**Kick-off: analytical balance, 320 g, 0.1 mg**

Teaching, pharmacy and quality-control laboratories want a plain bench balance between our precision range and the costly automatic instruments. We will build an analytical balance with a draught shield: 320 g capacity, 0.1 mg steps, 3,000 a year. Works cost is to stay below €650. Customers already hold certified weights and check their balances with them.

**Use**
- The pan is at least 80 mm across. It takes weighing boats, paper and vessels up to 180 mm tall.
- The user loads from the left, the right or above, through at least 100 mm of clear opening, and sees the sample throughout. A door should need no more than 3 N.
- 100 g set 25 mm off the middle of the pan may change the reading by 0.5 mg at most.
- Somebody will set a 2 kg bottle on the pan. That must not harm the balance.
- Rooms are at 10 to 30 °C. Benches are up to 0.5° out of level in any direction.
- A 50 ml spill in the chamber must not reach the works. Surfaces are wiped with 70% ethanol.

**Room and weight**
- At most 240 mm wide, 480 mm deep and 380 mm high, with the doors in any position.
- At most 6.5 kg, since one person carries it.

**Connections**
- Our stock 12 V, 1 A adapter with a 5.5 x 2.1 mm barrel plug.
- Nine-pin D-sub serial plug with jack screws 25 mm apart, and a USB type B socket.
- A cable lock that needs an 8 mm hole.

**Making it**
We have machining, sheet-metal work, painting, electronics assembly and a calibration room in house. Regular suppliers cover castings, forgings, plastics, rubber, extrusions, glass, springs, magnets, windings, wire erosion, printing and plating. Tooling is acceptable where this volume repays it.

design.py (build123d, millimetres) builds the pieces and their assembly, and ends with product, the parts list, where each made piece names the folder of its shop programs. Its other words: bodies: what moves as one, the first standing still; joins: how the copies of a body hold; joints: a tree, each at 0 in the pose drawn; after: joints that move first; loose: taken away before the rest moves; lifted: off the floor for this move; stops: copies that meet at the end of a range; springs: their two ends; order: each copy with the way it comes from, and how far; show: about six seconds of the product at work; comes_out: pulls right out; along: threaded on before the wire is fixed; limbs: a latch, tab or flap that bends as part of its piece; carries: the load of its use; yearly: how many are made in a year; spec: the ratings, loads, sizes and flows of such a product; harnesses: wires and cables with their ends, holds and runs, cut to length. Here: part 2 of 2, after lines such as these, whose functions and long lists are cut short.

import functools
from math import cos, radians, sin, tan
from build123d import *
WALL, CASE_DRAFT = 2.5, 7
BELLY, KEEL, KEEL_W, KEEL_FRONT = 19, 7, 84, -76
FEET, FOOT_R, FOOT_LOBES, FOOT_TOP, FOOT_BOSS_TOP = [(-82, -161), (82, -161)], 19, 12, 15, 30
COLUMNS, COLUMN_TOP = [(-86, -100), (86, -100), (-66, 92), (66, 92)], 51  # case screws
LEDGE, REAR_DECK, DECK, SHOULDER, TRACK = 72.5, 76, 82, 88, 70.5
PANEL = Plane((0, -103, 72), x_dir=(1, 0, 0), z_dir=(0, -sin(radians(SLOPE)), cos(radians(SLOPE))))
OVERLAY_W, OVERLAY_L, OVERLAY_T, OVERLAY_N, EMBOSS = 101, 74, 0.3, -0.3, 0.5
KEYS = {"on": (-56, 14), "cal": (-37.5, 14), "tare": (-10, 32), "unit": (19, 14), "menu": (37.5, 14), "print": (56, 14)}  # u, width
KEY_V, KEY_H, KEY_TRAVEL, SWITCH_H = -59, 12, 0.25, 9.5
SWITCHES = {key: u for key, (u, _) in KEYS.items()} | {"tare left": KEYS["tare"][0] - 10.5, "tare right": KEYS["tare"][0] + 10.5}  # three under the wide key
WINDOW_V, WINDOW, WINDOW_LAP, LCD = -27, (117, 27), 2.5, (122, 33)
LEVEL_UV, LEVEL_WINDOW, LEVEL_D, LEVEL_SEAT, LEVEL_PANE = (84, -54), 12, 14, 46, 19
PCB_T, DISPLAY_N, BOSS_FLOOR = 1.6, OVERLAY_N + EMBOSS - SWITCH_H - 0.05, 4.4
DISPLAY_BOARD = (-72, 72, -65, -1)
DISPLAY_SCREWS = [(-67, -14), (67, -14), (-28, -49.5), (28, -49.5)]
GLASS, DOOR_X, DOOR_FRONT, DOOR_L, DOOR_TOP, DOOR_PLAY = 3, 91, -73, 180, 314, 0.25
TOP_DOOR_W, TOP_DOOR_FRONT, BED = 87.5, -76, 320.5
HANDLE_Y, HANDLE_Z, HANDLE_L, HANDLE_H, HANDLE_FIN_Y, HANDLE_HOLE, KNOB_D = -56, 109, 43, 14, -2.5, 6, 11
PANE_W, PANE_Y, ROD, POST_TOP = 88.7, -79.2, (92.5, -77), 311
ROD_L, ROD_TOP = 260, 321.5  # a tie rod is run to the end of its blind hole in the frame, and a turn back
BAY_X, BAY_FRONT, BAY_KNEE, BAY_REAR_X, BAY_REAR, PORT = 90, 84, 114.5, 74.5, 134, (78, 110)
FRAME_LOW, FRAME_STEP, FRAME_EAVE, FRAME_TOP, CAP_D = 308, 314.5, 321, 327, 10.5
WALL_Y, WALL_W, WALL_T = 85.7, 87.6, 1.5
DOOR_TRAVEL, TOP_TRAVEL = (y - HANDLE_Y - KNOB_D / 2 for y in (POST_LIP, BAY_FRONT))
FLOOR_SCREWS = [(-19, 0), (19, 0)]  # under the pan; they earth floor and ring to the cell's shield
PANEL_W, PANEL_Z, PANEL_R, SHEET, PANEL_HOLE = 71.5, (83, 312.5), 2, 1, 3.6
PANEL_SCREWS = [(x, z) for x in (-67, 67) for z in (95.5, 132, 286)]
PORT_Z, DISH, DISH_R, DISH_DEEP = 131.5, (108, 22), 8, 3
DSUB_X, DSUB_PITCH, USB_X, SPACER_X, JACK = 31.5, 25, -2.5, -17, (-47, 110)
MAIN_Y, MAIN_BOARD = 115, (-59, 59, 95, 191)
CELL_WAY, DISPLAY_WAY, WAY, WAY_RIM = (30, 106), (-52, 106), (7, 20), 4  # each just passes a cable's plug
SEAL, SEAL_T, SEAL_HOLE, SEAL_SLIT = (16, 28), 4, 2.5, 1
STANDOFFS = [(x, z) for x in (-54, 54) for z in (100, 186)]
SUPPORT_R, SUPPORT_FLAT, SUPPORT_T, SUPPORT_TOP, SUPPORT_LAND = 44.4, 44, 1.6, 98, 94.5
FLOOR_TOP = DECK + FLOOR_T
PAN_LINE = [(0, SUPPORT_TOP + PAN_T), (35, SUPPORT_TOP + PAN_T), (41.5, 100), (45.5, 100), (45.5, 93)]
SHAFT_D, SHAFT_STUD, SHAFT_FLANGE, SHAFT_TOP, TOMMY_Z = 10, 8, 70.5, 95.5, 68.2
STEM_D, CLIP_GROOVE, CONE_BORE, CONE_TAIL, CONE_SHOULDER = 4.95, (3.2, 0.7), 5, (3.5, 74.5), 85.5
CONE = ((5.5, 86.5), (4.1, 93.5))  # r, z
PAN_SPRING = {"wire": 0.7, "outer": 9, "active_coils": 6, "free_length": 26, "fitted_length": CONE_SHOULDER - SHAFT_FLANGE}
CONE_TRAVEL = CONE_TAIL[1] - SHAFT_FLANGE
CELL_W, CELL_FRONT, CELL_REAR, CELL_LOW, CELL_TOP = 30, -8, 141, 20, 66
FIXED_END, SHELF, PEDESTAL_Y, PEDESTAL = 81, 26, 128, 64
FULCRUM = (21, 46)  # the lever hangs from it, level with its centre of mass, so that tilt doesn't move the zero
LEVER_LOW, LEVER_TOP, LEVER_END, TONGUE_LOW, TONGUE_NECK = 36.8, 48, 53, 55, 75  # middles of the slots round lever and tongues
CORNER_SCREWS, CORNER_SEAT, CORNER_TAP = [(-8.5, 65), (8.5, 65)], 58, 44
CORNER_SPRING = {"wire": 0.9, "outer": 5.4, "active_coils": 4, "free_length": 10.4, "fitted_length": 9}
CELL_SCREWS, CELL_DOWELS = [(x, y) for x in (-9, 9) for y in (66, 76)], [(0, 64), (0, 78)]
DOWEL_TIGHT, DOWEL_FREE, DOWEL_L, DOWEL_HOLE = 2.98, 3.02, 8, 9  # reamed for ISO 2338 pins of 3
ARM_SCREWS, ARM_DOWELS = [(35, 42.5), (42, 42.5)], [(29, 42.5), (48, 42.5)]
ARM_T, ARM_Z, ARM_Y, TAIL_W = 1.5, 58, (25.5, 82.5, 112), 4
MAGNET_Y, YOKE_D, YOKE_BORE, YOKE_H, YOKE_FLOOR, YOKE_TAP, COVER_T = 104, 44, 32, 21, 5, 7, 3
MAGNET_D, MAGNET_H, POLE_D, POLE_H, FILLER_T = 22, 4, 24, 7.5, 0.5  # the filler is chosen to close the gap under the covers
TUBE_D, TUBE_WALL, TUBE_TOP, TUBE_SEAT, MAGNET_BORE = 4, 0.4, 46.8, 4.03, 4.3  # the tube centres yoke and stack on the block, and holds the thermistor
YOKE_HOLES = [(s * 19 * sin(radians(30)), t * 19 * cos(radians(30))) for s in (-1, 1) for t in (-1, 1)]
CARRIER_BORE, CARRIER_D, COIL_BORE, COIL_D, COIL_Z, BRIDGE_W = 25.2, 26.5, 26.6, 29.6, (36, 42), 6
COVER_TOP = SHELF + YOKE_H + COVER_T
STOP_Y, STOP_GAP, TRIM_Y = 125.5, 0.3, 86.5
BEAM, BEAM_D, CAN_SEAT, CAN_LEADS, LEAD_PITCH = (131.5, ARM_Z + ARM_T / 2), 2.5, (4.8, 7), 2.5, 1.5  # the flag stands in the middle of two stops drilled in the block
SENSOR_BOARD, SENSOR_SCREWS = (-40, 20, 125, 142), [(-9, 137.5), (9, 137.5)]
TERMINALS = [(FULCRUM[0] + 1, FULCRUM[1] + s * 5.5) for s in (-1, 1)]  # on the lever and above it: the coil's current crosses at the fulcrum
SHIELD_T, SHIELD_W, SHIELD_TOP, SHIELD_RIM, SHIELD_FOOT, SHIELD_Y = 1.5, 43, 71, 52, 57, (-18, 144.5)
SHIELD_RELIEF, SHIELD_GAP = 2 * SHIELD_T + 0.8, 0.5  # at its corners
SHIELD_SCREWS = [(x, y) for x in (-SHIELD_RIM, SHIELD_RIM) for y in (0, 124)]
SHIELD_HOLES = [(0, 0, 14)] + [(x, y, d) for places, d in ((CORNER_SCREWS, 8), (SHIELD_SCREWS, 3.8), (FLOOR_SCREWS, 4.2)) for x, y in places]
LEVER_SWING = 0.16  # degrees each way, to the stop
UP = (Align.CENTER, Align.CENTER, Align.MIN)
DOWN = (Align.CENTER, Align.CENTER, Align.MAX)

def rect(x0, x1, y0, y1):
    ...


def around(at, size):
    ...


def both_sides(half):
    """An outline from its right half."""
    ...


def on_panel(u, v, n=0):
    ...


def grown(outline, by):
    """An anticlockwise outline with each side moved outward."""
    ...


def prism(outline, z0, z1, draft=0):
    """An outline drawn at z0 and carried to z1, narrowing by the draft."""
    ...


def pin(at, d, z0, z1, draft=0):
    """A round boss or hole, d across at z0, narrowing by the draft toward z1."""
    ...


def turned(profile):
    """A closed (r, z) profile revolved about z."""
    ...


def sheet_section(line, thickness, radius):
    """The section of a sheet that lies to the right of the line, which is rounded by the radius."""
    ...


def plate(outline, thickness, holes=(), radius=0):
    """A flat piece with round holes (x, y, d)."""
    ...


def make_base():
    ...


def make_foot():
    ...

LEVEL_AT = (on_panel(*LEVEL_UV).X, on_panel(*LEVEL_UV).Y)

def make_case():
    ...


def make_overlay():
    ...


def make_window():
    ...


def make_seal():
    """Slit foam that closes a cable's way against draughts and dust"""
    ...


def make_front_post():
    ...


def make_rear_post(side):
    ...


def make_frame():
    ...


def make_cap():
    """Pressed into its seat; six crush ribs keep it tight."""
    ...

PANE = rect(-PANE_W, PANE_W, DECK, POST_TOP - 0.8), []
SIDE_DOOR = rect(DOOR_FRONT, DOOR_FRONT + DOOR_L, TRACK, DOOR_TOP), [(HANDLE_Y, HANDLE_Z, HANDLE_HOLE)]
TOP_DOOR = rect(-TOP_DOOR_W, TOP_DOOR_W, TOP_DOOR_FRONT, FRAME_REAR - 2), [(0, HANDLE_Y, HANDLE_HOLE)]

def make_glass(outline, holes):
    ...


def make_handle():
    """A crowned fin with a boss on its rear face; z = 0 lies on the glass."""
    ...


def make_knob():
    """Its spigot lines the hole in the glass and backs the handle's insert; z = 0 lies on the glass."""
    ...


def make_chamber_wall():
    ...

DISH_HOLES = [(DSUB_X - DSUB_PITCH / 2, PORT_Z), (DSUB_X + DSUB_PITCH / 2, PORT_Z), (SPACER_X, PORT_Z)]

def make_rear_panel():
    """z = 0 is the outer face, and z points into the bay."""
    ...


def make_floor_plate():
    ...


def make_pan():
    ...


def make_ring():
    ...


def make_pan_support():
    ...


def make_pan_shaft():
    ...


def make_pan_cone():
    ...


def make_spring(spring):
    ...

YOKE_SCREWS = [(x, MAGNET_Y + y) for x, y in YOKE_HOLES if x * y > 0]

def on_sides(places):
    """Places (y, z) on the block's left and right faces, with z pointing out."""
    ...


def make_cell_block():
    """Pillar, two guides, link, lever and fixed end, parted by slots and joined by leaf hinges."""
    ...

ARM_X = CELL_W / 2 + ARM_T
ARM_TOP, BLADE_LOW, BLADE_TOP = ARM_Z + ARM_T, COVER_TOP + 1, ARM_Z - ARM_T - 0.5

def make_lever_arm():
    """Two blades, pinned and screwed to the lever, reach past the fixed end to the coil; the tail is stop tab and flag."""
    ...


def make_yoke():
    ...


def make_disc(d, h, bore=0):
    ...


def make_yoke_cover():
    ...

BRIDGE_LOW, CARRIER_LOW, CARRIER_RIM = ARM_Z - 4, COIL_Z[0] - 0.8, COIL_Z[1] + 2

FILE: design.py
def make_carrier():
    """A thin tube for the coil, hung by two legs from a bridge above the covers."""
    with BuildPart() as carrier:
        add(turned([(CARRIER_BORE / 2, CARRIER_LOW), (COIL_D / 2, CARRIER_LOW), (COIL_D / 2, COIL_Z[0]), (CARRIER_D / 2, COIL_Z[0]), (CARRIER_D / 2, ARM_Z - 1),
                    (CARRIER_D / 2 - 0.3, ARM_Z), (1.5, ARM_Z), (1.5, BRIDGE_LOW), (CARRIER_BORE / 2, BRIDGE_LOW)]))  # M3
        add([prism(rect(x, x + 20, -20, 20), CARRIER_RIM, ARM_Z) for x in (BRIDGE_W / 2, -BRIDGE_W / 2 - 20)], mode=Mode.SUBTRACT)
    return carrier.part


def make_coil():
    return turned(rect(COIL_BORE / 2, COIL_D / 2, *COIL_Z))


STOP_W, STOP_FOOT, STOP_TOP, STOP_NOTCH = 14, 116.5, 63, (5.5, 120.5)
SHIM = 0.5  # chosen so that the powered lever stands in the middle of the window
STOP_LOW = COVER_TOP + SHIM
STOP_WINDOW = (TAIL_W + 1, ARM_T + 2 * STOP_GAP)


def make_stop():
    with BuildPart() as stop:
        with BuildSketch(Plane.YZ):
            add(sheet_section([(STOP_Y + SHEET, STOP_TOP), (STOP_Y + SHEET, STOP_LOW), (STOP_FOOT, STOP_LOW)], SHEET, 2 * SHEET))
        extrude(amount=STOP_W, both=True)
        with Locations((0, STOP_Y, ARM_Z + ARM_T / 2)):
            Box(STOP_WINDOW[0], 4, STOP_WINDOW[1], mode=Mode.SUBTRACT)
        add(prism(rect(-STOP_NOTCH[0], STOP_NOTCH[0], STOP_FOOT, STOP_NOTCH[1]), STOP_LOW, STOP_LOW + SHEET), mode=Mode.SUBTRACT)
        add([pin((x, MAGNET_Y + y), 3.2, STOP_LOW, STOP_LOW + SHEET) for x, y in YOKE_HOLES if y > 0], mode=Mode.SUBTRACT)
    return stop.part


def make_cell_shield():
    """A hat section with both ends folded shut."""
    half, (front, rear), eave = SHIELD_T / 2, SHIELD_Y, SHIELD_TOP - SHIELD_RELIEF
    low, end = CELL_LOW + SHIELD_GAP, SHIELD_T + SHIELD_GAP
    with BuildPart() as ends:
        with BuildSketch(Plane.YZ):
            add(sheet_section([(front, low), (front, SHIELD_TOP), (rear, SHIELD_TOP), (rear, low)], SHIELD_T, 2 * SHIELD_T))
            Polygon(*rect(front + SHIELD_RELIEF, rear - SHIELD_RELIEF, eave, SHIELD_TOP), align=None, mode=Mode.SUBTRACT)
        extrude(amount=SHIELD_W, both=True)
        add([prism(rect(x - SHIELD_RELIEF, x + SHIELD_RELIEF, front, rear), eave, SHIELD_TOP) for x in (-SHIELD_W, SHIELD_W)], mode=Mode.SUBTRACT)
    with BuildPart() as shield:
        with BuildSketch(Plane.XZ.offset(end - rear)):
            with BuildLine():
                FilletPolyline(*both_sides([(SHIELD_FOOT, CELL_LOW + half), (SHIELD_W - half, CELL_LOW + half), (SHIELD_W - half, SHIELD_TOP - half)]), radius=3 * half)
            trace(line_width=SHIELD_T)
        extrude(amount=rear - front - 2 * end, dir=(0, -1, 0))
        add([prism(rect(-SHIELD_W, SHIELD_W, y - SHIELD_RELIEF, y + SHIELD_RELIEF), eave, SHIELD_TOP) for y in SHIELD_Y], mode=Mode.SUBTRACT)
        add(ends.part)
        add([pin((x, y), d, CELL_LOW, SHIELD_TOP) for x, y, d in SHIELD_HOLES] + [prism(around(CELL_WAY, WAY), eave, SHIELD_TOP)], mode=Mode.SUBTRACT)
    return shield.part


# ---------------------------------------------------------------- boards

JACK_LEGS = 2.5
CELL_NETS, DISPLAY_NETS = "+5VA GND LOWER UPPER TEMP GND DRIVE COIL", "+5V GND CS WR DATA KEYS ON"  # by pin
MAIN_HOLES = [(-x, z) for x, z in STANDOFFS + [(SPACER_X, PORT_Z)]]  # the board's x runs to the left


def make_board(box, screws, d, holes=()):
    return plate(rect(*box), PCB_T, [*[(x, y, d) for x, y in screws], *holes], 1)


def make_main_board():
    legs = [(s * 6 - USB_X, PORT_Z, 2.3) for s in (-1, 1)] + [(-JACK[0], JACK[1] + s * JACK_LEGS, 1.8) for s in (-1, 1)]  # of the sockets
    return make_board(MAIN_BOARD, MAIN_HOLES, 3.7, legs)


def make_display_board():
    return make_board(DISPLAY_BOARD, DISPLAY_SCREWS, 2.5)


def make_sensor_board():
    """It lies face down on the fork, so its x runs to the left."""
    return make_board(SENSOR_BOARD, SENSOR_SCREWS, 3.2)



def make_screw(d, length, head_d, head_h, pointed=False):
    """A pan head with a cross recess."""
    tip, run = (0.1 * d, 0.8 * d) if pointed else (0.38 * d, 0.12 * d)
    with BuildPart() as screw:
        add(turned([(0, -length), (tip, -length), (d / 2, run - length), (d / 2, 0), (head_d / 2, 0), (head_d / 2, 0.5 * head_h), (0.3 * head_d, head_h), (0, head_h)]))
        with PolarLocations(0, 2, angular_range=180):
            with Locations((0, 0, head_h)):
                Box(0.55 * head_d, 0.13 * head_d, head_h, mode=Mode.SUBTRACT)
    return screw.part


def make_cap_screw(d, length):
    with BuildPart() as screw:
        Cylinder(d / 2, length, align=DOWN)
        Cylinder(0.75 * d + 0.5, d, align=UP)
    return screw.part


def make_hexagon(flats, height, bore=0, stud=(0, 0)):
    """A nut, spacer or bolt head on z = 0, with its stud below."""
    with BuildPart() as part:
        with BuildSketch():
            RegularPolygon(flats / 2, 6, major_radius=False)
            if bore:
                Circle(bore / 2, mode=Mode.SUBTRACT)
        extrude(amount=height)
        if stud[0]:
            Cylinder(stud[0] / 2, stud[1], align=DOWN)
    return part.part


def make_tube(d, bore, z0, z1):
    return turned(rect(bore / 2, d / 2, z0, z1))


FOOT_BOLT, KNOB_BOLT = Pos(Z=9) * Rot(X=180), Pos(Z=-2.5) * Rot(X=180)


def make_foot_bolt():
    return make_hexagon(10, 4, stud=(6, 25)).moved(FOOT_BOLT)


def make_knob_bolt():
    return make_hexagon(5.5, 2, stud=(3, 10)).moved(KNOB_BOLT)


def make_level():
    with BuildPart() as vial:
        Cylinder(LEVEL_D / 2, 6, align=UP)
        add(make_tube(6.6, 6, 5.8, 6), mode=Mode.SUBTRACT)  # the ring that the bubble is read by
    return vial.part


def make_lcd():
    with BuildPart() as lcd:
        with Locations((0, 0, 3.5)):
            Box(*LCD, 2.8, align=UP)
        with GridLocations(2.54, LCD[1] - 1, 12, 2):
            Box(0.6, 0.4, 3.5, align=UP)
    return lcd.part


def make_switch_body():
    with BuildPart() as body:
        Box(6, 6, 3.5, align=UP)
        with GridLocations(7.5, 4.5, 2, 2):
            Box(1.5, 0.7, 0.3, align=UP)
        add(pin((0, 0), 3.7, 2.2, 3.5), mode=Mode.SUBTRACT)
    return body.part


def make_switch_button():
    return turned(rect(0, 1.75, 2.7, SWITCH_H))


def make_can(leads):
    """A TO-18 can that looks along -z, with its leads bent up to the sensor board."""
    with BuildPart() as can:
        Cylinder(2.35, 4.8, align=DOWN)
        Cylinder(2.7, 0.5, align=UP)
        with GridLocations(2 * LEAD_PITCH / (leads - 1), 0, leads, 1):
            Box(0.4, 0.4, CAN_LEADS + 0.2, align=UP)
            with Locations((0, 0, CAN_LEADS)):
                Box(0.4, PEDESTAL - BEAM[1], 0.4, align=(Align.CENTER, Align.MIN, Align.CENTER))
    return can.part


def make_clip():
    with BuildPart() as clip:
        add(make_disc(7, 0.6, CLIP_GROOVE[0]))
        add(prism([(0, -1.3), (4, -1.5), (4, 1.5), (0, 1.3)], 0, 0.6), mode=Mode.SUBTRACT)
    return clip.part


DISH_GAP = BAY_REAR - DISH_DEEP - SHEET - MAIN_Y


def make_dsub():
    """Nine-pin D-sub plug, upright, with tapped flange."""
    with BuildPart() as plug:
        Box(30.8, 12.5, DISH_GAP, align=UP)
        for grow, mode in ((0, Mode.ADD), (-0.4, Mode.SUBTRACT)):
            with BuildSketch(Plane.XY.offset(DISH_GAP)) as shell:
                Polygon(*grown(both_sides([(7.8, -4.6), (9.45, 4.6)]), grow), align=None)
                fillet(shell.vertices(), 3 + grow)
            extrude(amount=6, mode=mode)
        with Locations(*[(2.77 * (k - (n - 1) / 2), y, DISH_GAP) for n, y in ((5, 1.42), (4, -1.42)) for k in range(n)]):
            Cylinder(0.5, 5, align=UP)
        add([pin((s * DSUB_PITCH / 2, 0), 2.85, DISH_GAP, DISH_GAP - 6) for s in (-1, 1)], mode=Mode.SUBTRACT)
    return plug.part


def make_jack_screw():
    with BuildPart() as screw:
        add(make_hexagon(4.8, 4.8, stud=(2.85, 5.5)))
        add(pin((0, 0), 2.85, 4.8, 1), mode=Mode.SUBTRACT)
    return screw.part


def make_usb():
    """USB type B socket, upright."""
    with BuildPart() as socket:
        Box(12, 11, 16.2, align=UP)
        add(prism(both_sides([(4.25, -3.9), (4.25, 2.4), (2.8, 3.9)]), 7.5, 16.2), mode=Mode.SUBTRACT)
        Box(5.6, 3.2, 15.5, align=UP)
    return socket.part


def make_power_socket():
    """Barrel socket 5.5 x 2.1, upright."""
    with BuildPart() as socket:
        Box(10, 11.5, 19.5, align=UP)
        add(pin((0, 0), 6.3, 10, 19.5), mode=Mode.SUBTRACT)
        Cylinder(1, 18, align=UP)
    return socket.part


# ---------------------------------------------------------------- places

FLIP = Rot(X=180)
REARWARD = Plane((0, 0, 0), x_dir=(-1, 0, 0), z_dir=(0, 1, 0)).location
ON_DISPLAY = PANEL.offset(DISPLAY_N).location
ON_MAGNET = Pos(0, MAGNET_Y)
HANDLES = [Plane((s * (DOOR_X + GLASS), HANDLE_Y, HANDLE_Z), x_dir=(0, 0, -s), z_dir=(s, 0, 0)).location for s in (-1, 1)] + [Pos(0, HANDLE_Y, BED + GLASS)]
LED_SEAT, DIODE_SEAT = on_sides([BEAM])
MAGNET_LOW = SHELF + YOKE_FLOOR


def facing_rear(x, y, z):
    return Pos(x, y, z) * REARWARD


if __name__ == "__main__":
    foot, handle, knob, cap, front_post, cover = make_foot(), make_handle(), make_knob(), make_cap(), make_front_post(), make_yoke_cover()
    side_door, seal, magnet = make_glass(*SIDE_DOOR), make_seal(), make_disc(MAGNET_D, MAGNET_H, MAGNET_BORE)
    foot_bolt, knob_bolt = make_hexagon(10, 4, stud=(6, 25)), make_hexagon(5.5, 2, stud=(3, 10))
    large_screw, display_screw = make_screw(4.2, 16, 8, 3.5, True), make_screw(2.2, 9.5, 4.2, 1.8, True)
    panel_screw, shield_screw = (make_screw(2.9, length, 5.5, 2.4, True) for length in (6.5, 9.5))
    m3x6, m3x8, m3x12 = (make_screw(3, length, 5.6, 2.4) for length in (6, 8, 12))
    cell_screw, corner_screw, tie_rod, dowel = make_cap_screw(4, 12), make_cap_screw(3, 20), turned(rect(0, 1.5, -ROD_L, 0)), make_disc(3, DOWEL_L)
    nut, washer, insert, standoff = make_hexagon(5.5, 2.4, 3), make_tube(7, 3.2, 0, 0.5), make_tube(4, 3, -4, 0), make_tube(6, 3, 0, 18)
    switch, button, jack_screw = make_switch_body(), make_switch_button(), make_jack_screw()
    assembly = Compound(children=[
        Pos() * make_base(),  # Base-1
        *[Pos(*at) * foot for at in FEET],  # Foot
        *[Pos(*at) * FOOT_BOLT * foot_bolt for at in FEET],  # Foot bolt
        Pos() * make_case(),  # Upper case-1
        *[Pos(*at, COLUMN_TOP - 3) * FLIP * large_screw for at in COLUMNS],  # Case screw
        PANEL.offset(OVERLAY_N).location * make_overlay(),  # Key overlay-1
        PANEL.location * Pos(0, WINDOW_V, OVERLAY_N - 1) * make_window(),  # Display window-1
        PANEL.location * Pos(*LEVEL_UV, OVERLAY_N - 1) * make_disc(LEVEL_PANE, 1),  # Level window-1
        Pos(*LEVEL_AT, LEVEL_SEAT) * make_level(),  # Bubble level-1
        ON_DISPLAY * Pos(Z=-PCB_T) * make_display_board(),  # Display board-1
        ON_DISPLAY * Pos(0, WINDOW_V) * make_lcd(),  # LCD-1
        *[ON_DISPLAY * Pos(u, KEY_V) * switch for u in SWITCHES.values()],  # Key switch
        *[ON_DISPLAY * Pos(u, KEY_V) * button for u in SWITCHES.values()],  # Key switch button
        *[ON_DISPLAY * Pos(*at, -PCB_T) * FLIP * display_screw for at in DISPLAY_SCREWS],  # Display screw
        Pos(Z=DECK) * front_post,  # Front post-1
        Pos(Z=POST_TOP) * Rot(Y=180) * front_post,  # Front post-2
        *[Pos(s * ROD[0], ROD[1], ROD_TOP) * tie_rod for s in (-1, 1)],  # Tie rod
        *[Pos(s * ROD[0], ROD[1], POST_TOP) * FLIP * insert for s in (-1, 1)],  # Frame insert
        *[Pos(s * ROD[0], ROD[1], TRACK - WALL) * FLIP * washer for s in (-1, 1)],  # Tie washer
        *[Pos(s * ROD[0], ROD[1], TRACK - WALL - 0.5) * FLIP * nut for s in (-1, 1)],  # Tie nut
        Pos() * make_rear_post(-1),  # Left rear post-1
        Pos() * make_rear_post(1),  # Right rear post-1
        *[Pos(s * PORT[0], PORT[1], REAR_DECK - WALL) * FLIP * large_screw for s in (-1, 1)],  # Post screw
        *[Pos(s * PORT[0], PORT[1], FRAME_LOW + 3) * large_screw for s in (-1, 1)],  # Post screw
        Pos() * make_frame(),  # Top frame-1
        *[Pos(s * PORT[0], PORT[1], BED - 2.5) * cap for s in (-1, 1)],  # Screw cap
        *[Pos(*at, DECK - 2.5) * cap for at in CORNER_SCREWS],  # Screw cap
        Plane.XZ.offset(-PANE_Y - GLASS).location * make_glass(*PANE),  # Front pane-1
        Plane.XZ.offset(-WALL_Y - WALL_T).location * make_chamber_wall(),  # Chamber wall-1
        *[Plane.YZ.offset(x).location * side_door for x in (-DOOR_X - GLASS, DOOR_X)],  # Side door
        Pos(Z=BED) * make_glass(*TOP_DOOR),  # Top door-1
        *[place * handle for place in HANDLES],  # Handle
        *[place * FLIP * insert for place in HANDLES],  # Handle insert
        *[place * Pos(Z=-GLASS) * knob for place in HANDLES],  # Knob
        *[place * Pos(Z=-GLASS) * KNOB_BOLT * knob_bolt for place in HANDLES],  # Knob bolt
        Plane.XZ.offset(-BAY_REAR).location * make_rear_panel(),  # Rear panel-1
        *[facing_rear(x, BAY_REAR, z) * panel_screw for x, z in PANEL_SCREWS],  # Panel screw
        *[facing_rear(x, MAIN_Y, z) * standoff for x, z in STANDOFFS],  # Weld standoff
        facing_rear(SPACER_X, MAIN_Y, PORT_Z) * make_hexagon(5.5, DISH_GAP, 3),  # Port spacer-1
        facing_rear(SPACER_X, BAY_REAR - DISH_DEEP, PORT_Z) * m3x6,  # Board screw-1
        *[facing_rear(-x, MAIN_Y - PCB_T, z) * FLIP * m3x6 for x, z in MAIN_HOLES],  # Board screw
        facing_rear(0, MAIN_Y - PCB_T, 0) * make_main_board(),  # Main board-1
        facing_rear(DSUB_X, MAIN_Y, PORT_Z) * make_dsub(),  # Serial plug-1
        *[facing_rear(x, BAY_REAR - DISH_DEEP, z) * jack_screw for x, z in DISH_HOLES[:2]],  # Jack screw
        facing_rear(USB_X, MAIN_Y, PORT_Z) * make_usb(),  # USB socket-1
        facing_rear(JACK[0], MAIN_Y, JACK[1]) * make_power_socket(),  # Power socket-1
        Pos() * make_floor_plate(),  # Floor plate-1
        *[Pos(*at, FLOOR_TOP) * m3x8 for at in FLOOR_SCREWS],  # Floor screw
        Pos() * make_ring(),  # Draught ring-1
        Pos() * make_pan(),  # Pan-1
        Pos() * make_pan_support(),  # Pan support-1
        Pos() * make_pan_shaft(),  # Pan shaft-1
        Pos() * make_pan_cone(),  # Pan cone-1
        Pos(Z=SHAFT_FLANGE) * make_spring(PAN_SPRING),  # Overload spring-1
        Pos(Z=CONE[1][1]) * make_clip(),  # Cone clip-1
        Pos() * make_cell_block(),  # Cell block-1
        *[Pos(*at, CELL_LOW - 4) * FLIP * cell_screw for at in CELL_SCREWS],  # Cell screw
        *[Pos(*at, CELL_LOW - 3) * dowel for at in CELL_DOWELS],  # Cell dowel
        *[Pos(*at, CORNER_SEAT) * make_spring(CORNER_SPRING) for at in CORNER_SCREWS],  # Corner-load spring
        *[Pos(*at, CORNER_SEAT + CORNER_SPRING["fitted_length"]) * corner_screw for at in CORNER_SCREWS],  # Corner-load screw
        Pos() * make_lever_arm(),  # Lever arm-1
        *[side * Pos(Z=ARM_T + 0.5 - DOWEL_L) * dowel for side in on_sides(ARM_DOWELS)],  # Arm dowel
        *[side * Pos(Z=ARM_T) * m3x8 for side in on_sides(ARM_SCREWS)],  # Arm screw
        *[side * Box(5, 4, 0.4, align=UP) for side in on_sides(TERMINALS)[2:]],  # Coil terminal
        Pos(0, TRIM_Y, ARM_TOP + 6) * turned(rect(0, 1.5, -12, 0)),  # Tilt trim screw-1
        *[Pos(0, TRIM_Y, z) * nut for z in (ARM_Z - 2.4, ARM_TOP)],  # Trim nut
        ON_MAGNET * Pos(Z=SHELF) * make_yoke(),  # Yoke-1
        *[Pos(*at, CELL_LOW) * FLIP * m3x12 for at in YOKE_SCREWS],  # Yoke screw
        *[ON_MAGNET * Pos(Z=z) * magnet for z in (MAGNET_LOW, MAGNET_LOW + MAGNET_H + POLE_H)],  # Magnet
        ON_MAGNET * Pos(Z=MAGNET_LOW + MAGNET_H) * make_disc(POLE_D, POLE_H, TUBE_SEAT),  # Pole piece-1
        ON_MAGNET * Pos(Z=SHELF + YOKE_H - FILLER_T) * make_disc(MAGNET_D, FILLER_T, MAGNET_BORE),  # Gap filler-1
        ON_MAGNET * make_tube(TUBE_D, TUBE_D - 2 * TUBE_WALL, CELL_LOW, TUBE_TOP),  # Centre tube-1
        ON_MAGNET * Pos(Z=CELL_LOW) * make_disc(3, 20),  # Thermistor-1
        *[ON_MAGNET * Pos(Z=SHELF + YOKE_H) * Rot(Z=turn) * cover for turn in (0, 180)],  # Yoke cover
        *[ON_MAGNET * Pos(x, y, STOP_LOW + SHEET if y > 0 else COVER_TOP) * m3x8 for x, y in YOKE_HOLES],  # Cover screw
        ON_MAGNET * make_carrier(),  # Coil carrier-1
        ON_MAGNET * make_coil(),  # Coil-1
        ON_MAGNET * Pos(Z=ARM_TOP) * m3x6,  # Carrier screw-1
        *[ON_MAGNET * Pos(x, y, COVER_TOP) * make_tube(6, 3.1, 0, SHIM) for x, y in YOKE_HOLES if y > 0],  # Stop shim
        Pos() * make_stop(),  # Travel stop-1
        Pos(Z=PEDESTAL + PCB_T) * Rot(Y=180) * make_sensor_board(),  # Sensor board-1
        LED_SEAT * make_can(2),  # Sensor LED-1
        DIODE_SEAT * make_can(3),
        *[Pos(*at, PEDESTAL + PCB_T) * m3x8 for at in SENSOR_SCREWS],  # Sensor screw
        Pos() * make_cell_shield(),  # Cell shield-1
        *[Pos(*at, SHIELD_TOP - SHIELD_T) * make_tube(4.2, 3, 0, 10) for at in FLOOR_SCREWS],  # Floor standoff
        Pos(*CELL_WAY, SHIELD_TOP) * seal,  # Cable seal-1
        Pos(*DISPLAY_WAY, REAR_DECK - WALL - SEAL_T) * Rot(Z=180) * seal,  # Cable seal-2
        *[Pos(*at, CELL_LOW + SHIELD_T) * shield_screw for at in SHIELD_SCREWS],  # Shield screw
    ])


def made(folder, material, finish, **more):
    return {"folder": folder, "material": material, "finish": finish, **more}


def unit(name, material, finish, grams, **more):
    return {"bought": name, "material": material, "finish": finish, "grams": grams, **more}


def thread(male, d, pitch, z0, z1, at=(0, 0)):
    return {"male": male, "d": d, "pitch": pitch, "from": [*at, z0], "to": [*at, z1]}


def copies(name, *numbers):
    return [f"{name}-{k}" for k in (numbers if len(numbers) > 1 else range(1, numbers[0] + 1))]


def put(names, way=None, travel=30, **more):
    return {"put": [names] if isinstance(names, str) else names, **({"from": list(way), "travel": travel} if way else {}), **more}


ABOVE, BELOW, LEFT, RIGHT, BEHIND, AHEAD = (0, 0, 1), (0, 0, -1), (-1, 0, 0), (1, 0, 0), (0, 1, 0), (0, -1, 0)
OUT, IN = tuple(PANEL.z_dir), tuple(-PANEL.z_dir)
WHITE, GREY, SWITCH = "#eeeeec plastic", "#66676a plastic", "tactile switch 6 x 6 x 9.5, surface mount, 1.6 N"
DOORS = {"left door": ("Side door-1", DOOR_TRAVEL, "Left rear post-1", "Front post-2", LEFT), "right door": ("Side door-2", DOOR_TRAVEL, "Right rear post-1", "Front post-1", RIGHT),
         "top door": ("Top door-1", TOP_TRAVEL, "Top frame-1", "Top frame-1", ABOVE)}  # glass, travel, rear stop, front stop, outside
ON_LEVER = ["Lever arm-1", *copies("Arm dowel", 4), "Tilt trim screw-1", *copies("Trim nut", 2), "Coil carrier-1", "Coil-1", "Carrier screw-1"]  # the arm's screws ride on it too
OVERMOULDED = [("Foot", 1), ("Foot", 2), ("Knob", 1), ("Knob", 2), ("Knob", 3)]
PAN_LIFT = 260  # out through the top door

RIGHT_DOOR_OPEN = {f"{name}-2": [0, DOOR_TRAVEL, 0] for name in ("Side door", "Handle", "Handle insert", "Knob", "Knob bolt")}
KNOB_WAYS = [{"path": [[15, 0, 0], [0, 0, 240]]}, {"path": [[-15, 0, 0], [0, 0, 240]]}, {"path": [[0, 0, -30], [130, 0, 0]], "aside": RIGHT_DOOR_OPEN}]


def door_act(act, door, k, start, end, newtons):
    glass, track = DOORS[door][0], "Top frame-1" if door == "top door" else "Upper case-1"
    grip = (HANDLES[k - 1] * Pos(0, HANDLE_FIN_Y, HANDLE_H - 5)).position
    return {"act": act, "joint": door, "from": start, "to": end, "grip": f"Handle-{k}", "at": list(grip), "hold": "Base-1", "by": [[glass, track]],
            "curve": [[start, 1.25 * newtons], [start + (end - start) / 50, newtons], [end, newtons]], "source": "worked"}


def loom(nets, colours):
    return [[net, f"a.{k}", f"b.{k}", f"AWG28 {colour}", 0.05] for k, (net, colour) in enumerate(zip(nets.split(), colours.split()), 1)]


def stuck(on, at, along, by="tape"):
    return {"by": by, "on": on, "at": list(at), "along": list(along)}


def terminal(k, along):
    """The front (-1) or rear (1) end of the two strips of a coil terminal."""
    y, z = TERMINALS[k - 1]
    return {"on": f"Coil terminal-{k}", "by": "solder", "at": [CELL_W / 2 + 0.4, y + 1.5 * along, z], "out": list(RIGHT), "row": list(ABOVE if k == 1 else BELOW), "pitch": 2}


def pair(nets, size):
    return [[net, f"a.{k}", f"b.{k}", f"{size} {colour}", 0.02] for k, (net, colour) in enumerate(zip(nets.split(), ("red", "black")), 1)]


LEAD_Y, LOOM_X = MAGNET_Y + 14, DISPLAY_WAY[0]  # wiring

product = {
    "name": "Analytical balance 320 g x 0.1 mg",
    "yearly": 3000,
    "pieces": {
        "Base": made("base", "aluminium A380", "#94949b paint"),
        "Foot": made("foot", "ABS", "#55545f plastic"),
        "Upper case": made("upper_case", "ABS", WHITE),
        "Key overlay": made("key_overlay", "PET", "#505154 plastic", flexible=True),
        "Display window": made("display_window", "PET", "clear"),
        "Level window": made("level_window", "PET", "clear"),
        "Cable seal": made("cable_seal", "foam", "black rubber"),
        "Front post": made("front_post", "aluminium 6063-T6", "aluminium"),
        "Left rear post": made("left_rear_post", "aluminium 6063-T6", "#eeeeec paint"),
        "Right rear post": made("right_rear_post", "aluminium 6063-T6", "#eeeeec paint"),
        "Top frame": made("top_frame", "ABS", WHITE),
        "Screw cap": made("screw_cap", "ABS", WHITE),
        "Front pane": made("front_pane", "soda-lime glass", "clear"),
        "Side door": made("side_door", "soda-lime glass", "clear"),
        "Top door": made("top_door", "soda-lime glass", "clear"),
        "Handle": made("handle", "ABS", GREY),
        "Knob": made("knob", "ABS", GREY),
        "Chamber wall": made("chamber_wall", "galvanised steel DX51D", "#dcdddf paint"),
        "Rear panel": made("rear_panel", "steel DC01", "#dcdddf paint"),
        "Floor plate": made("floor_plate", "stainless steel 304", "stainless steel"),
        "Draught ring": made("draught_ring", "stainless steel 304", "stainless steel"),
        "Pan": made("pan", "stainless steel 304", "stainless steel"),
        "Pan support": made("pan_support", "aluminium A380", "aluminium"),
        "Pan shaft": made("pan_shaft", "stainless steel 303", "stainless steel", threads=[thread(True, 4, 0.7, CELL_TOP - SHAFT_STUD, CELL_TOP - 1.5)]),
        "Pan cone": made("pan_cone", "brass C360", "brass"),
        "Overload spring": made("overload_spring", "stainless steel 304", "stainless steel"),
        "Corner-load spring": made("corner_spring", "spring steel", "steel"),
        "Cell block": made("cell_block", "aluminium 7075-T6", "aluminium", threads=[thread(False, 4, 0.7, CELL_TOP, CELL_TOP - 10)]),
        "Lever arm": made("lever_arm", "aluminium 5052-H32", "aluminium"),
        "Yoke": made("yoke", "mild steel S235", "nickel"),
        "Pole piece": made("pole_piece", "mild steel S235", "nickel"),
        "Magnet": made("magnet", "magnet SmCo", "nickel"),
        "Gap filler": made("gap_filler", "steel DC01", "nickel"),
        "Centre tube": made("centre_tube", "brass C260", "brass"),
        "Yoke cover": made("yoke_cover", "steel DC01", "nickel"),
        "Coil carrier": made("coil_carrier", "aluminium 6061-T6", "aluminium"),
        "Coil": made("coil", "copper winding", "copper"),
        "Travel stop": made("travel_stop", "stainless steel 304", "stainless steel"),
        "Cell shield": made("cell_shield", "galvanised steel DX51D", "zinc steel"),
        "Main board": made("main_board", "FR4", "green"),
        "Display board": made("display_board", "FR4", "green"),

        "Sensor board": made("sensor_board", "FR4", "green"),
        "Bubble level": unit("bull's-eye level vial 14 x 6", "acrylic", "#c3d3b0 plastic", 1),
        "LCD": unit("reflective segment LCD glass 8 digits of 14 mm, 24 pins at 2.54, 122 x 33, 5 V", "glass", "#a9c0d0 plastic", 28),
        "Key switch": unit(SWITCH, "pa6", "black plastic", 0.25),
        "Key switch button": unit(SWITCH, "pom", "grey plastic", 0.09),
        # Both cans lie on the grounded block
        "Sensor LED": unit("infrared emitter 880 nm, TO-18 metal can with lens, cathode on the can, 1.4 V 10 mA", "steel", "nickel", 0.3),
        "Photodiode": unit("two-element photodiode, TO-18 metal can, common cathode, isolated from the can", "steel", "nickel", 0.3),
        "Thermistor": unit("NTC thermistor probe 10k, 3 x 20, with leads", "brass", "nickel", 0.6),
        "Coil terminal": unit("bondable solder terminal, two strips, 5 x 4", "FR4", "copper", 0.02),
        "Serial plug": unit("D-sub 9 plug, upright, 15 high", "PBT-GF30", "zinc steel", 9,
                            threads=[thread(False, 2.85, 0.635, DISH_GAP, DISH_GAP - 6, (s * DSUB_PITCH / 2, 0)) for s in (-1, 1)]),
        "Jack screw": unit("D-sub jack screw 4-40 x 5.5", "brass", "nickel", 0.8, threads=[thread(True, 2.85, 0.635, 0, -5.5)]),
        "USB socket": unit("USB type B socket, upright", "PBT-GF30", "nickel", 4),
        "Power socket": unit("DC barrel socket 5.5 x 2.1, upright, 24 V 2.5 A", "PBT-GF30", "black plastic", 2.5),
        "Stop shim": unit("shim ring DIN 988 3 x 6, 0.1 to 1 thick", "steel", "steel", 0.08),
        "Weld standoff": unit("weld standoff M3 x 18, 6 across", "steel", "copper", 3, threads=[thread(False, 3, 0.5, 0, 18)]),
        "Port spacer": unit("brass spacer M3 x 15, tapped through", "brass", "brass", 2.4, threads=[thread(False, 3, 0.5, 0, DISH_GAP)]),
        **{name: {"bought": size} for size, names in {
            "ISO4017 M6x25": ["Foot bolt"], "ISO4017 M3x10": ["Knob bolt"], "ISO4762 M4x12": ["Cell screw"], f"ROD M3x{ROD_L}": ["Tie rod"],
            "ISO7089 M3": ["Tie washer"], "ISO2338 3x8": ["Cell dowel"], "STANDOFF M3x10": ["Floor standoff"],
            "ISO4762 M3x20": ["Corner-load screw"], "ISO4032 M3": ["Tie nut"], "INSERT M3x4": ["Frame insert", "Handle insert"],
            "TAPPING 4.2x16": ["Case screw", "Post screw"], "TAPPING 2.2x9.5": ["Display screw"], "TAPPING 2.9x6.5": ["Panel screw"], "TAPPING 2.9x9.5": ["Shield screw"],
            "ISO7045 M3x6": ["Board screw"], "ISO7045 M3x8": ["Cover screw", "Sensor screw"], "ISO7045 M3x12": ["Yoke screw"]}.items() for name in names},
        **{name: {"bought": size, "material": "stainless steel 316", "finish": "stainless steel"} for name, size in {  # nothing on the lever or near the pan is magnetic
            "Arm screw": "ISO7045 M3x8", "Arm dowel": "ISO2338 3x8", "Carrier screw": "ISO7045 M3x6", "Tilt trim screw": "ISO4026 M3x12", "Trim nut": "ISO4032 M3",
            "Cone clip": "DIN6799 3.2", "Floor screw": "ISO7045 M3x8"}.items()},
    },
    "bodies": {
        "frame": ["Base-1"],
        **{door: [glass, f"Handle-{k}", f"Handle insert-{k}", f"Knob-{k}", f"Knob bolt-{k}"] for k, (door, (glass, *_)) in enumerate(DOORS.items(), 1)},
        **{f"{side} foot": [f"Foot-{k}", f"Foot bolt-{k}"] for k, side in ((1, "left"), (2, "right"))},
        **{f"{key} switch": [f"Key switch button-{k}"] for k, key in enumerate(SWITCHES, 1)},
        "pan": ["Pan-1"],
        "pan support": ["Pan support-1"],
        "pan cone": ["Pan cone-1"],
    },
    "joins": [
        *[[f"{name}-{k}", f"{name} bolt-{k}", "overmould"] for name, k in OVERMOULDED],
        *[[f"Handle insert-{k}", f"Handle-{k}", "press"] for k in (1, 2, 3)],  # inserts are pressed in hot, and the plastic fills their knurl
        *[[name, "Top frame-1", "press"] for name in copies("Frame insert", 2)],  # in hot too
        *[[name, "Top frame-1", "press"] for name in copies("Screw cap", 2)],
        *[[name, "Upper case-1", "press"] for name in copies("Screw cap", 3, 4)],
        *[[f"Handle-{k}", glass, "glue"] for k, (glass, *_) in enumerate(DOORS.values(), 1)],  # adhesive film keeps them from turning
        *[[name, "Upper case-1", "glue"] for name in ("Key overlay-1", "Display window-1", "Level window-1", "Bubble level-1", "Cable seal-2")],
        *[[name, "Display board-1", "solder"] for name in ["LCD-1", *copies("Key switch", len(SWITCHES))]],
        *[[name, "Main board-1", "solder"] for name in ("Serial plug-1", "USB socket-1", "Power socket-1")],
        *[[name, "Sensor board-1", "solder"] for name in ("Sensor LED-1", "Photodiode-1")],
        *[[name, "Cell block-1", "glue"] for name in ("Sensor LED-1", "Photodiode-1", *copies("Coil terminal", 2))],
        *[[name, "Cell block-1", "press"] for name in copies("Cell dowel", 2)],
        *[[name, "Lever arm-1", "glue"] for name in copies("Arm dowel", 4)],  # slid in, since the lever's leaves would not bear a press
        *[[name, "Cell shield-1", "press"] for name in copies("Floor standoff", 2)],
        ["Cable seal-1", "Cell shield-1", "glue"], ["Centre tube-1", "Yoke-1", "glue"], ["Thermistor-1", "Centre tube-1", "glue"],
        *[[name, "Rear panel-1", "weld"] for name in copies("Weld standoff", 4)],
        ["Magnet-1", "Yoke-1", "glue"], ["Pole piece-1", "Magnet-1", "glue"], ["Magnet-2", "Pole piece-1", "glue"], ["Gap filler-1", "Magnet-2", "glue"],
        ["Coil-1", "Coil carrier-1", "glue"],
        ["Draught ring-1", "Floor plate-1", "rests"],
    ],
    "joints": [
        *[{"name": door, "type": "slide", "on": "frame", "moves": door, "at": list(place.position), "axis": [0, 1, 0], "range": [0, DOORS[door][1]]}
          for door, place in zip(DOORS, HANDLES)],
        *[{"name": f"{side} foot", "type": "screw", "on": "frame", "moves": f"{side} foot", "at": [*at, BELLY], "axis": [0, 0, 1], "pitch": 1,
           "range": [-360 * 16, 360 * (BELLY - FOOT_TOP)], "comes_out": True, "lifted": True} for side, at in zip(("left", "right"), FEET)],
        *[{"name": f"{key} switch", "type": "slide", "on": "frame", "moves": f"{key} switch", "at": list(on_panel(u, KEY_V)), "axis": list(IN), "range": [0, KEY_TRAVEL]}
          for key, u in SWITCHES.items()],
        {"name": "overload", "type": "slide", "on": "frame", "moves": "pan cone", "at": [0, 0, CONE_SHOULDER], "axis": list(BELOW), "range": [0, CONE_TRAVEL]},
        *[{"name": name, "type": "slide", "on": under, "moves": name, "at": [0, 0, SUPPORT_TOP], "axis": [0, 0, 1], "range": [0, PAN_LIFT], "loose": True,
           "after": {"top door": TOP_TRAVEL}} for name, under in (("pan support", "pan cone"), ("pan", "pan support"))],
    ],
    "limbs": [  # the lever's nose with the lower coil terminal, the link, the guides and the pillar with the pan move with it, by 0.02 each way
        {"name": "lever", "of": "Cell block-1", "box": [[-16, FULCRUM[0] + 4, LEVER_LOW], [16, LEVER_END, LEVER_TOP]], "at": [0, *FULCRUM], "axis": [1, 0, 0],
         "range": [-LEVER_SWING, LEVER_SWING], "with": ON_LEVER},
    ],
    "springs": [{"copy": "Overload spring-1", "from": ["frame", [0, 0, SHAFT_FLANGE]], "to": ["pan cone", [0, 0, CONE_SHOULDER]]}],
    "stops": [
        *[{"joint": door, "at": at, "between": meeting} for k, (door, (glass, travel, rear, front, _)) in enumerate(DOORS.items(), 1)
          for at, meeting in ((0, [glass, front]), (travel, [f"Knob-{k}", rear]))],
        {"joint": "overload", "at": 0, "between": ["Pan cone-1", "Cone clip-1"]},
        {"joint": "overload", "at": CONE_TRAVEL, "between": ["Pan cone-1", "Pan shaft-1"]},
        *[{"joint": f"{side} foot", "at": 360 * (BELLY - FOOT_TOP), "between": [f"Foot-{k}", "Base-1"]} for k, side in ((1, "left"), (2, "right"))],
        *[{"joint": "lever", "at": at, "between": ["Lever arm-1", "Travel stop-1"]} for at in (-LEVER_SWING, LEVER_SWING)],
    ],
    "order": [
        {"group": "carrier", "steps": [put("Coil carrier-1"), put("Coil-1", ABOVE)]},
        {"group": "magnet", "steps": [
            put("Yoke-1"), *[put(name, ABOVE) for name in ("Centre tube-1", "Magnet-1", "Pole piece-1", "Magnet-2", "Gap filler-1", "@carrier")],
            put("Yoke cover-1", RIGHT), put("Yoke cover-2", LEFT), put(copies("Cover screw", 1, 3), ABOVE)]},
        {"group": "arm", "steps": [put("Lever arm-1"), put("Tilt trim screw-1", ABOVE), put("Trim nut-1", BELOW), put("Trim nut-2", ABOVE), put("Travel stop-1", BEHIND)]},
        {"group": "cell", "steps": [
            put("Cell block-1"), put(copies("Cell dowel", 2), BELOW), put("@magnet", ABOVE, 60), put([*copies("Yoke screw", 2), "Thermistor-1"], BELOW),
            put(copies("Stop shim", 2), ABOVE), put("@arm", ABOVE, 40), put(copies("Arm dowel", 1, 2), LEFT), put(copies("Arm dowel", 3, 4), RIGHT),
            put(copies("Arm screw", 1, 2), LEFT), put(copies("Arm screw", 3, 4), RIGHT), put("Carrier screw-1", ABOVE), put(copies("Cover screw", 2, 4), ABOVE),
            put("Sensor LED-1", LEFT), put(["Photodiode-1", *copies("Coil terminal", 2)], RIGHT), put("Sensor board-1", ABOVE), put(copies("Sensor screw", 2), ABOVE),
            put(copies("Corner-load spring", 2), ABOVE), put(copies("Corner-load screw", 2), ABOVE),
            *[put(name, ABOVE) for name in ("Pan shaft-1", "Overload spring-1", "Pan cone-1")], put("Cone clip-1", LEFT)]},
        {"group": "shield", "steps": [put("Cell shield-1"), put(copies("Floor standoff", 2), BELOW, 70)]},
        *[{"group": f"handle {k}", "steps": [put(f"Handle-{k}"), put(f"Handle insert-{k}", [-c for c in out])]} for k, (*_, out) in enumerate(DOORS.values(), 1)],
        *[{"group": f"{name} {k}", "steps": [put(f"{name} bolt-{k}"), put(f"{name}-{k}", BELOW)]} for name, k in OVERMOULDED],  # moulded on
        {"group": "display", "steps": [put("Display board-1"), put(["LCD-1", *copies("Key switch", len(SWITCHES)), *copies("Key switch button", len(SWITCHES))], OUT)]},
        {"group": "top", "steps": [put("Top frame-1"), put(copies("Frame insert", 2), BELOW), put(copies("Tie rod", 2), BELOW)]},
        {"group": "upper", "steps": [
            put("Upper case-1"), put(["Display window-1", "Bubble level-1"], ABOVE), put("Level window-1", ABOVE),
            put("@display", IN, 50), put(copies("Display screw", 4), IN), put("Cable seal-2", BELOW), put("Key overlay-1", ABOVE),
            put(copies("Screw cap", 3, 4), ABOVE), put("Floor plate-1", ABOVE),
            put(["Left rear post-1", "Right rear post-1", *copies("Front post", 2)], ABOVE), put(copies("Post screw", 1, 2), BELOW),
            put(["Front pane-1", "Chamber wall-1"], ABOVE, 250), put("@top", ABOVE, 280), put(copies("Post screw", 3, 4), ABOVE), put(copies("Screw cap", 2), ABOVE),
            put(copies("Tie washer", 2), BELOW), put(copies("Tie nut", 2), BELOW)]},
        {"group": "main", "steps": [put("Main board-1"), put(["Serial plug-1", "USB socket-1", "Power socket-1", "Port spacer-1"], BEHIND), put("Board screw-6", AHEAD)]},
        {"group": "panel", "steps": [
            put("Rear panel-1"), put(copies("Weld standoff", 4), AHEAD), put("@main", AHEAD), put(copies("Board screw", 2, 3, 4, 5), AHEAD),
            put(["Board screw-1", *copies("Jack screw", 2)], BEHIND)]},
        put("Base-1"), put("@Foot 1", BELOW, 40), put("@Foot 2", BELOW, 40), put("@cell", ABOVE, 60), put(copies("Cell screw", 4), BELOW),
        put("@shield", ABOVE, 90), put(copies("Shield screw", 4), ABOVE, 50), put("Cable seal-1", LEFT),
        put("@upper", ABOVE, 80), put(copies("Case screw", 4), BELOW, 80), put("@panel", BEHIND, 45), put(copies("Panel screw", 6), BEHIND),
        *[put(name, ABOVE, 260) for name in (copies("Floor screw", 2), "Pan support-1", "Pan-1", "Draught ring-1")],
        *[step for k, (glass, *_, out) in enumerate(DOORS.values(), 1) for step in (
            put(glass, BEHIND, 240), put(f"@handle {k}", out), put(f"@Knob {k}", **KNOB_WAYS[k - 1]))],
    ],
    "harnesses": [
        {"name": "Coil leads", "after": "Sensor screw-2",
         "ends": {"a": {"on": "Coil-1", "by": "lead", "at": [0, LEAD_Y, COIL_Z[1]], "out": list(ABOVE), "row": list(RIGHT), "pitch": 0.6}, "b": terminal(1, 1)},
         "holds": {"leg": stuck("Coil carrier-1", (0, LEAD_Y, COVER_TOP + 1), ABOVE, "glue"),
                   **{name: stuck("Lever arm-1", (ARM_X + 0.6, y, z), AHEAD, "glue") for name, y, z in (("rear", 106, 54), ("middle", 75, 51), ("front", 52, 45))}},
         "runs": [["a", 9, "leg", 31, [6, LEAD_Y - 1, 56], [17, LEAD_Y - 3, 55], "rear", 33, "middle", 25, "front", 36, [21, 42, 45], [23, 28, 42], "b"]],
         "wires": pair("DRIVE COIL", "AWG36")},  # the coil's own enamelled ends, without sleeves
        {"name": "Hair leads", "after": "Sensor screw-2", "ends": {"a": terminal(1, -1), "b": terminal(2, -1)},
         "runs": [["a", 15, "b"]], "wires": pair("DRIVE COIL", "AWG40 enamelled")},
        {"name": "Coil feed", "after": "Sensor screw-2", "ends": {"a": terminal(2, 1), "b": {"board": "Sensor board-1", "ref": "J2", "out": list(BELOW)}},
         "holds": {"block": stuck("Cell block-1", (CELL_W / 2 + 0.8, 46, 55), BEHIND, "glue"), "yoke": stuck("Yoke-1", (YOKE_D / 2 + 0.8, MAGNET_Y, 42), BEHIND, "glue")},
         "runs": [["a", 27, "block", 65, [24, 62, 54], [25, 85, 45], "yoke", 55, [32, 130, 46], "b"]], "wires": pair("DRIVE COIL", "AWG32")},
        {"name": "Thermistor leads", "after": "Sensor screw-2",
         "ends": {"a": {"on": "Thermistor-1", "by": "lead", "at": [0, MAGNET_Y, CELL_LOW], "out": list(BELOW), "row": list(BEHIND), "pitch": 1},
                  "b": {"board": "Sensor board-1", "ref": "J3", "out": list(BELOW)}},
         "holds": {"block": stuck("Cell block-1", (CELL_W / 2 + 0.8, 134, 36), ABOVE, "glue")},
         "runs": [["a", 65, [10, MAGNET_Y, 15], [20, MAGNET_Y + 6, 20], [18, 128, 24], "block", 31, "b"]], "wires": pair("TEMP GND", "AWG32")},
        {"name": "Cell cable", "after": "Cell screw-4",
         "ends": {"a": {"board": "Sensor board-1", "ref": "J1"}, "b": {"board": "Main board-1", "ref": "J4"}},
         "holds": {"seal": {"by": "Cable seal-1", "at": [*CELL_WAY, SHIELD_TOP + SEAL_T / 2], "along": list(ABOVE), "after": "Cable seal-1"}},
         "runs": [["a", 25, "seal", 110, [26, 104, 88], [0, 100, 88], [-8, 112, 82], [10, 119, 80], "b"]],
         "wires": loom(CELL_NETS, "red black yellow green white brown orange blue")},
        {"name": "Display cable", "after": "Display screw-4",
         "ends": {"a": {"board": "Display board-1", "ref": "J1"}, "b": {"board": "Main board-1", "ref": "J5"}},
         "holds": {**{name: stuck("Upper case-1", (LOOM_X, y, DECK - WALL - 1.4), BEHIND) for name, y in (("front", -55), ("rear", 55))},
                   "seal": {"by": "Cable seal-2", "at": [*DISPLAY_WAY, REAR_DECK - WALL - SEAL_T / 2], "along": list(ABOVE), "after": "Cable seal-2"}},
         "runs": [["a", 57, "front", 112, "rear", 70, [LOOM_X, 80, 64], [LOOM_X, 98, 59], "seal", 100, [-48, 104, 88], [-22, 100, 88], [-14, 112, 82], [-26, 119, 80], "b"]],
         "wires": loom(DISPLAY_NETS, "red black yellow green blue white grey")},
    ],
    "show": [
        {"move": {"right door": DOOR_TRAVEL, "top door": TOP_TRAVEL}, "seconds": 1.4},
        {"move": {"left door": DOOR_TRAVEL}, "seconds": 1},
        {"move": {"lever": LEVER_SWING}, "seconds": 0.1}, {"move": {"lever": 0}, "seconds": 0.3},
        {"move": {"right door": 0, "top door": 0, "left door": 0}, "seconds": 1.4},
        {"move": {"tare switch": KEY_TRAVEL}, "seconds": 0.3}, {"move": {"tare switch": 0}, "seconds": 0.3},
        {"move": {"left foot": 360, "right foot": 360}, "seconds": 1.2},
    ],
    "carries": [{"on": ["Pan-1"], "newtons": 3.14}],
    "spec": {
        "size": [216, 352, 338], "grams": 5500, "volts": 12, "watts": 1.5, "range_c": [10, 30],
        "mates": [], "wetted": ["Pan-1", "Draught ring-1", "Floor plate-1"], "meets": ["water", "ethanol"],
        "acts": [
            {"act": "level by a foot", "joint": "right foot", "from": 0, "to": -720, "grip": "Foot-2", "at": [FEET[1][0] + FOOT_R + 1.5, FEET[1][1], 10], "hold": "Base-1",
             "by": [["Foot bolt-2", "Base-1"], "the tip's friction on the bench"], "curve": [[0, 45], [-10, 35], [-720, 35]], "source": "worked"},
            {"act": "plug in the adapter", "mate": "barrel plug 5.5 x 2.1", "hold": "Base-1", "by": ["the socket's contact spring"], "curve": [[0, 0], [4, 8], [9, 5]], "source": "worked"},
            door_act("slide the right door open", "right door", 2, 0, DOOR_TRAVEL, 1.1),
            {"act": "set a vessel on the pan", "mate": "beaker 100 ml", "hold": "Base-1", "by": ["its weight"], "curve": [[0, 0.5], [20, 0.5]], "source": "worked"},
            door_act("slide the right door shut", "right door", 2, DOOR_TRAVEL, 0, 1.1),
            # The finger presses the button through the overlay
            {"act": "key press", "joint": "tare switch", "from": 0, "to": KEY_TRAVEL, "grip": "Key switch button-3", "at": list(on_panel(KEYS["tare"][0], KEY_V, DISPLAY_N + SWITCH_H)), "hold": "Base-1",
             "by": ["Key overlay-1", "the switch's snap dome"], "curve": [[0, 0.3], [0.15, 2.6], [0.22, 2.1], [KEY_TRAVEL, 3.2]], "source": "worked"},
            door_act("slide the left door open", "left door", 1, 0, DOOR_TRAVEL, 1.1),
            door_act("slide the top door open", "top door", 3, 0, TOP_TRAVEL, 0.8),
            {"act": "lift the pan to clean it", "joint": "pan", "from": 0, "to": PAN_LIFT, "grip": "Pan-1", "at": [PAN_LINE[-1][0], 0, 97.5], "hold": "Base-1",
             "by": ["its weight"], "curve": [[0, 0.4], [PAN_LIFT, 0.4]], "source": "worked"},
        ],
    },
}
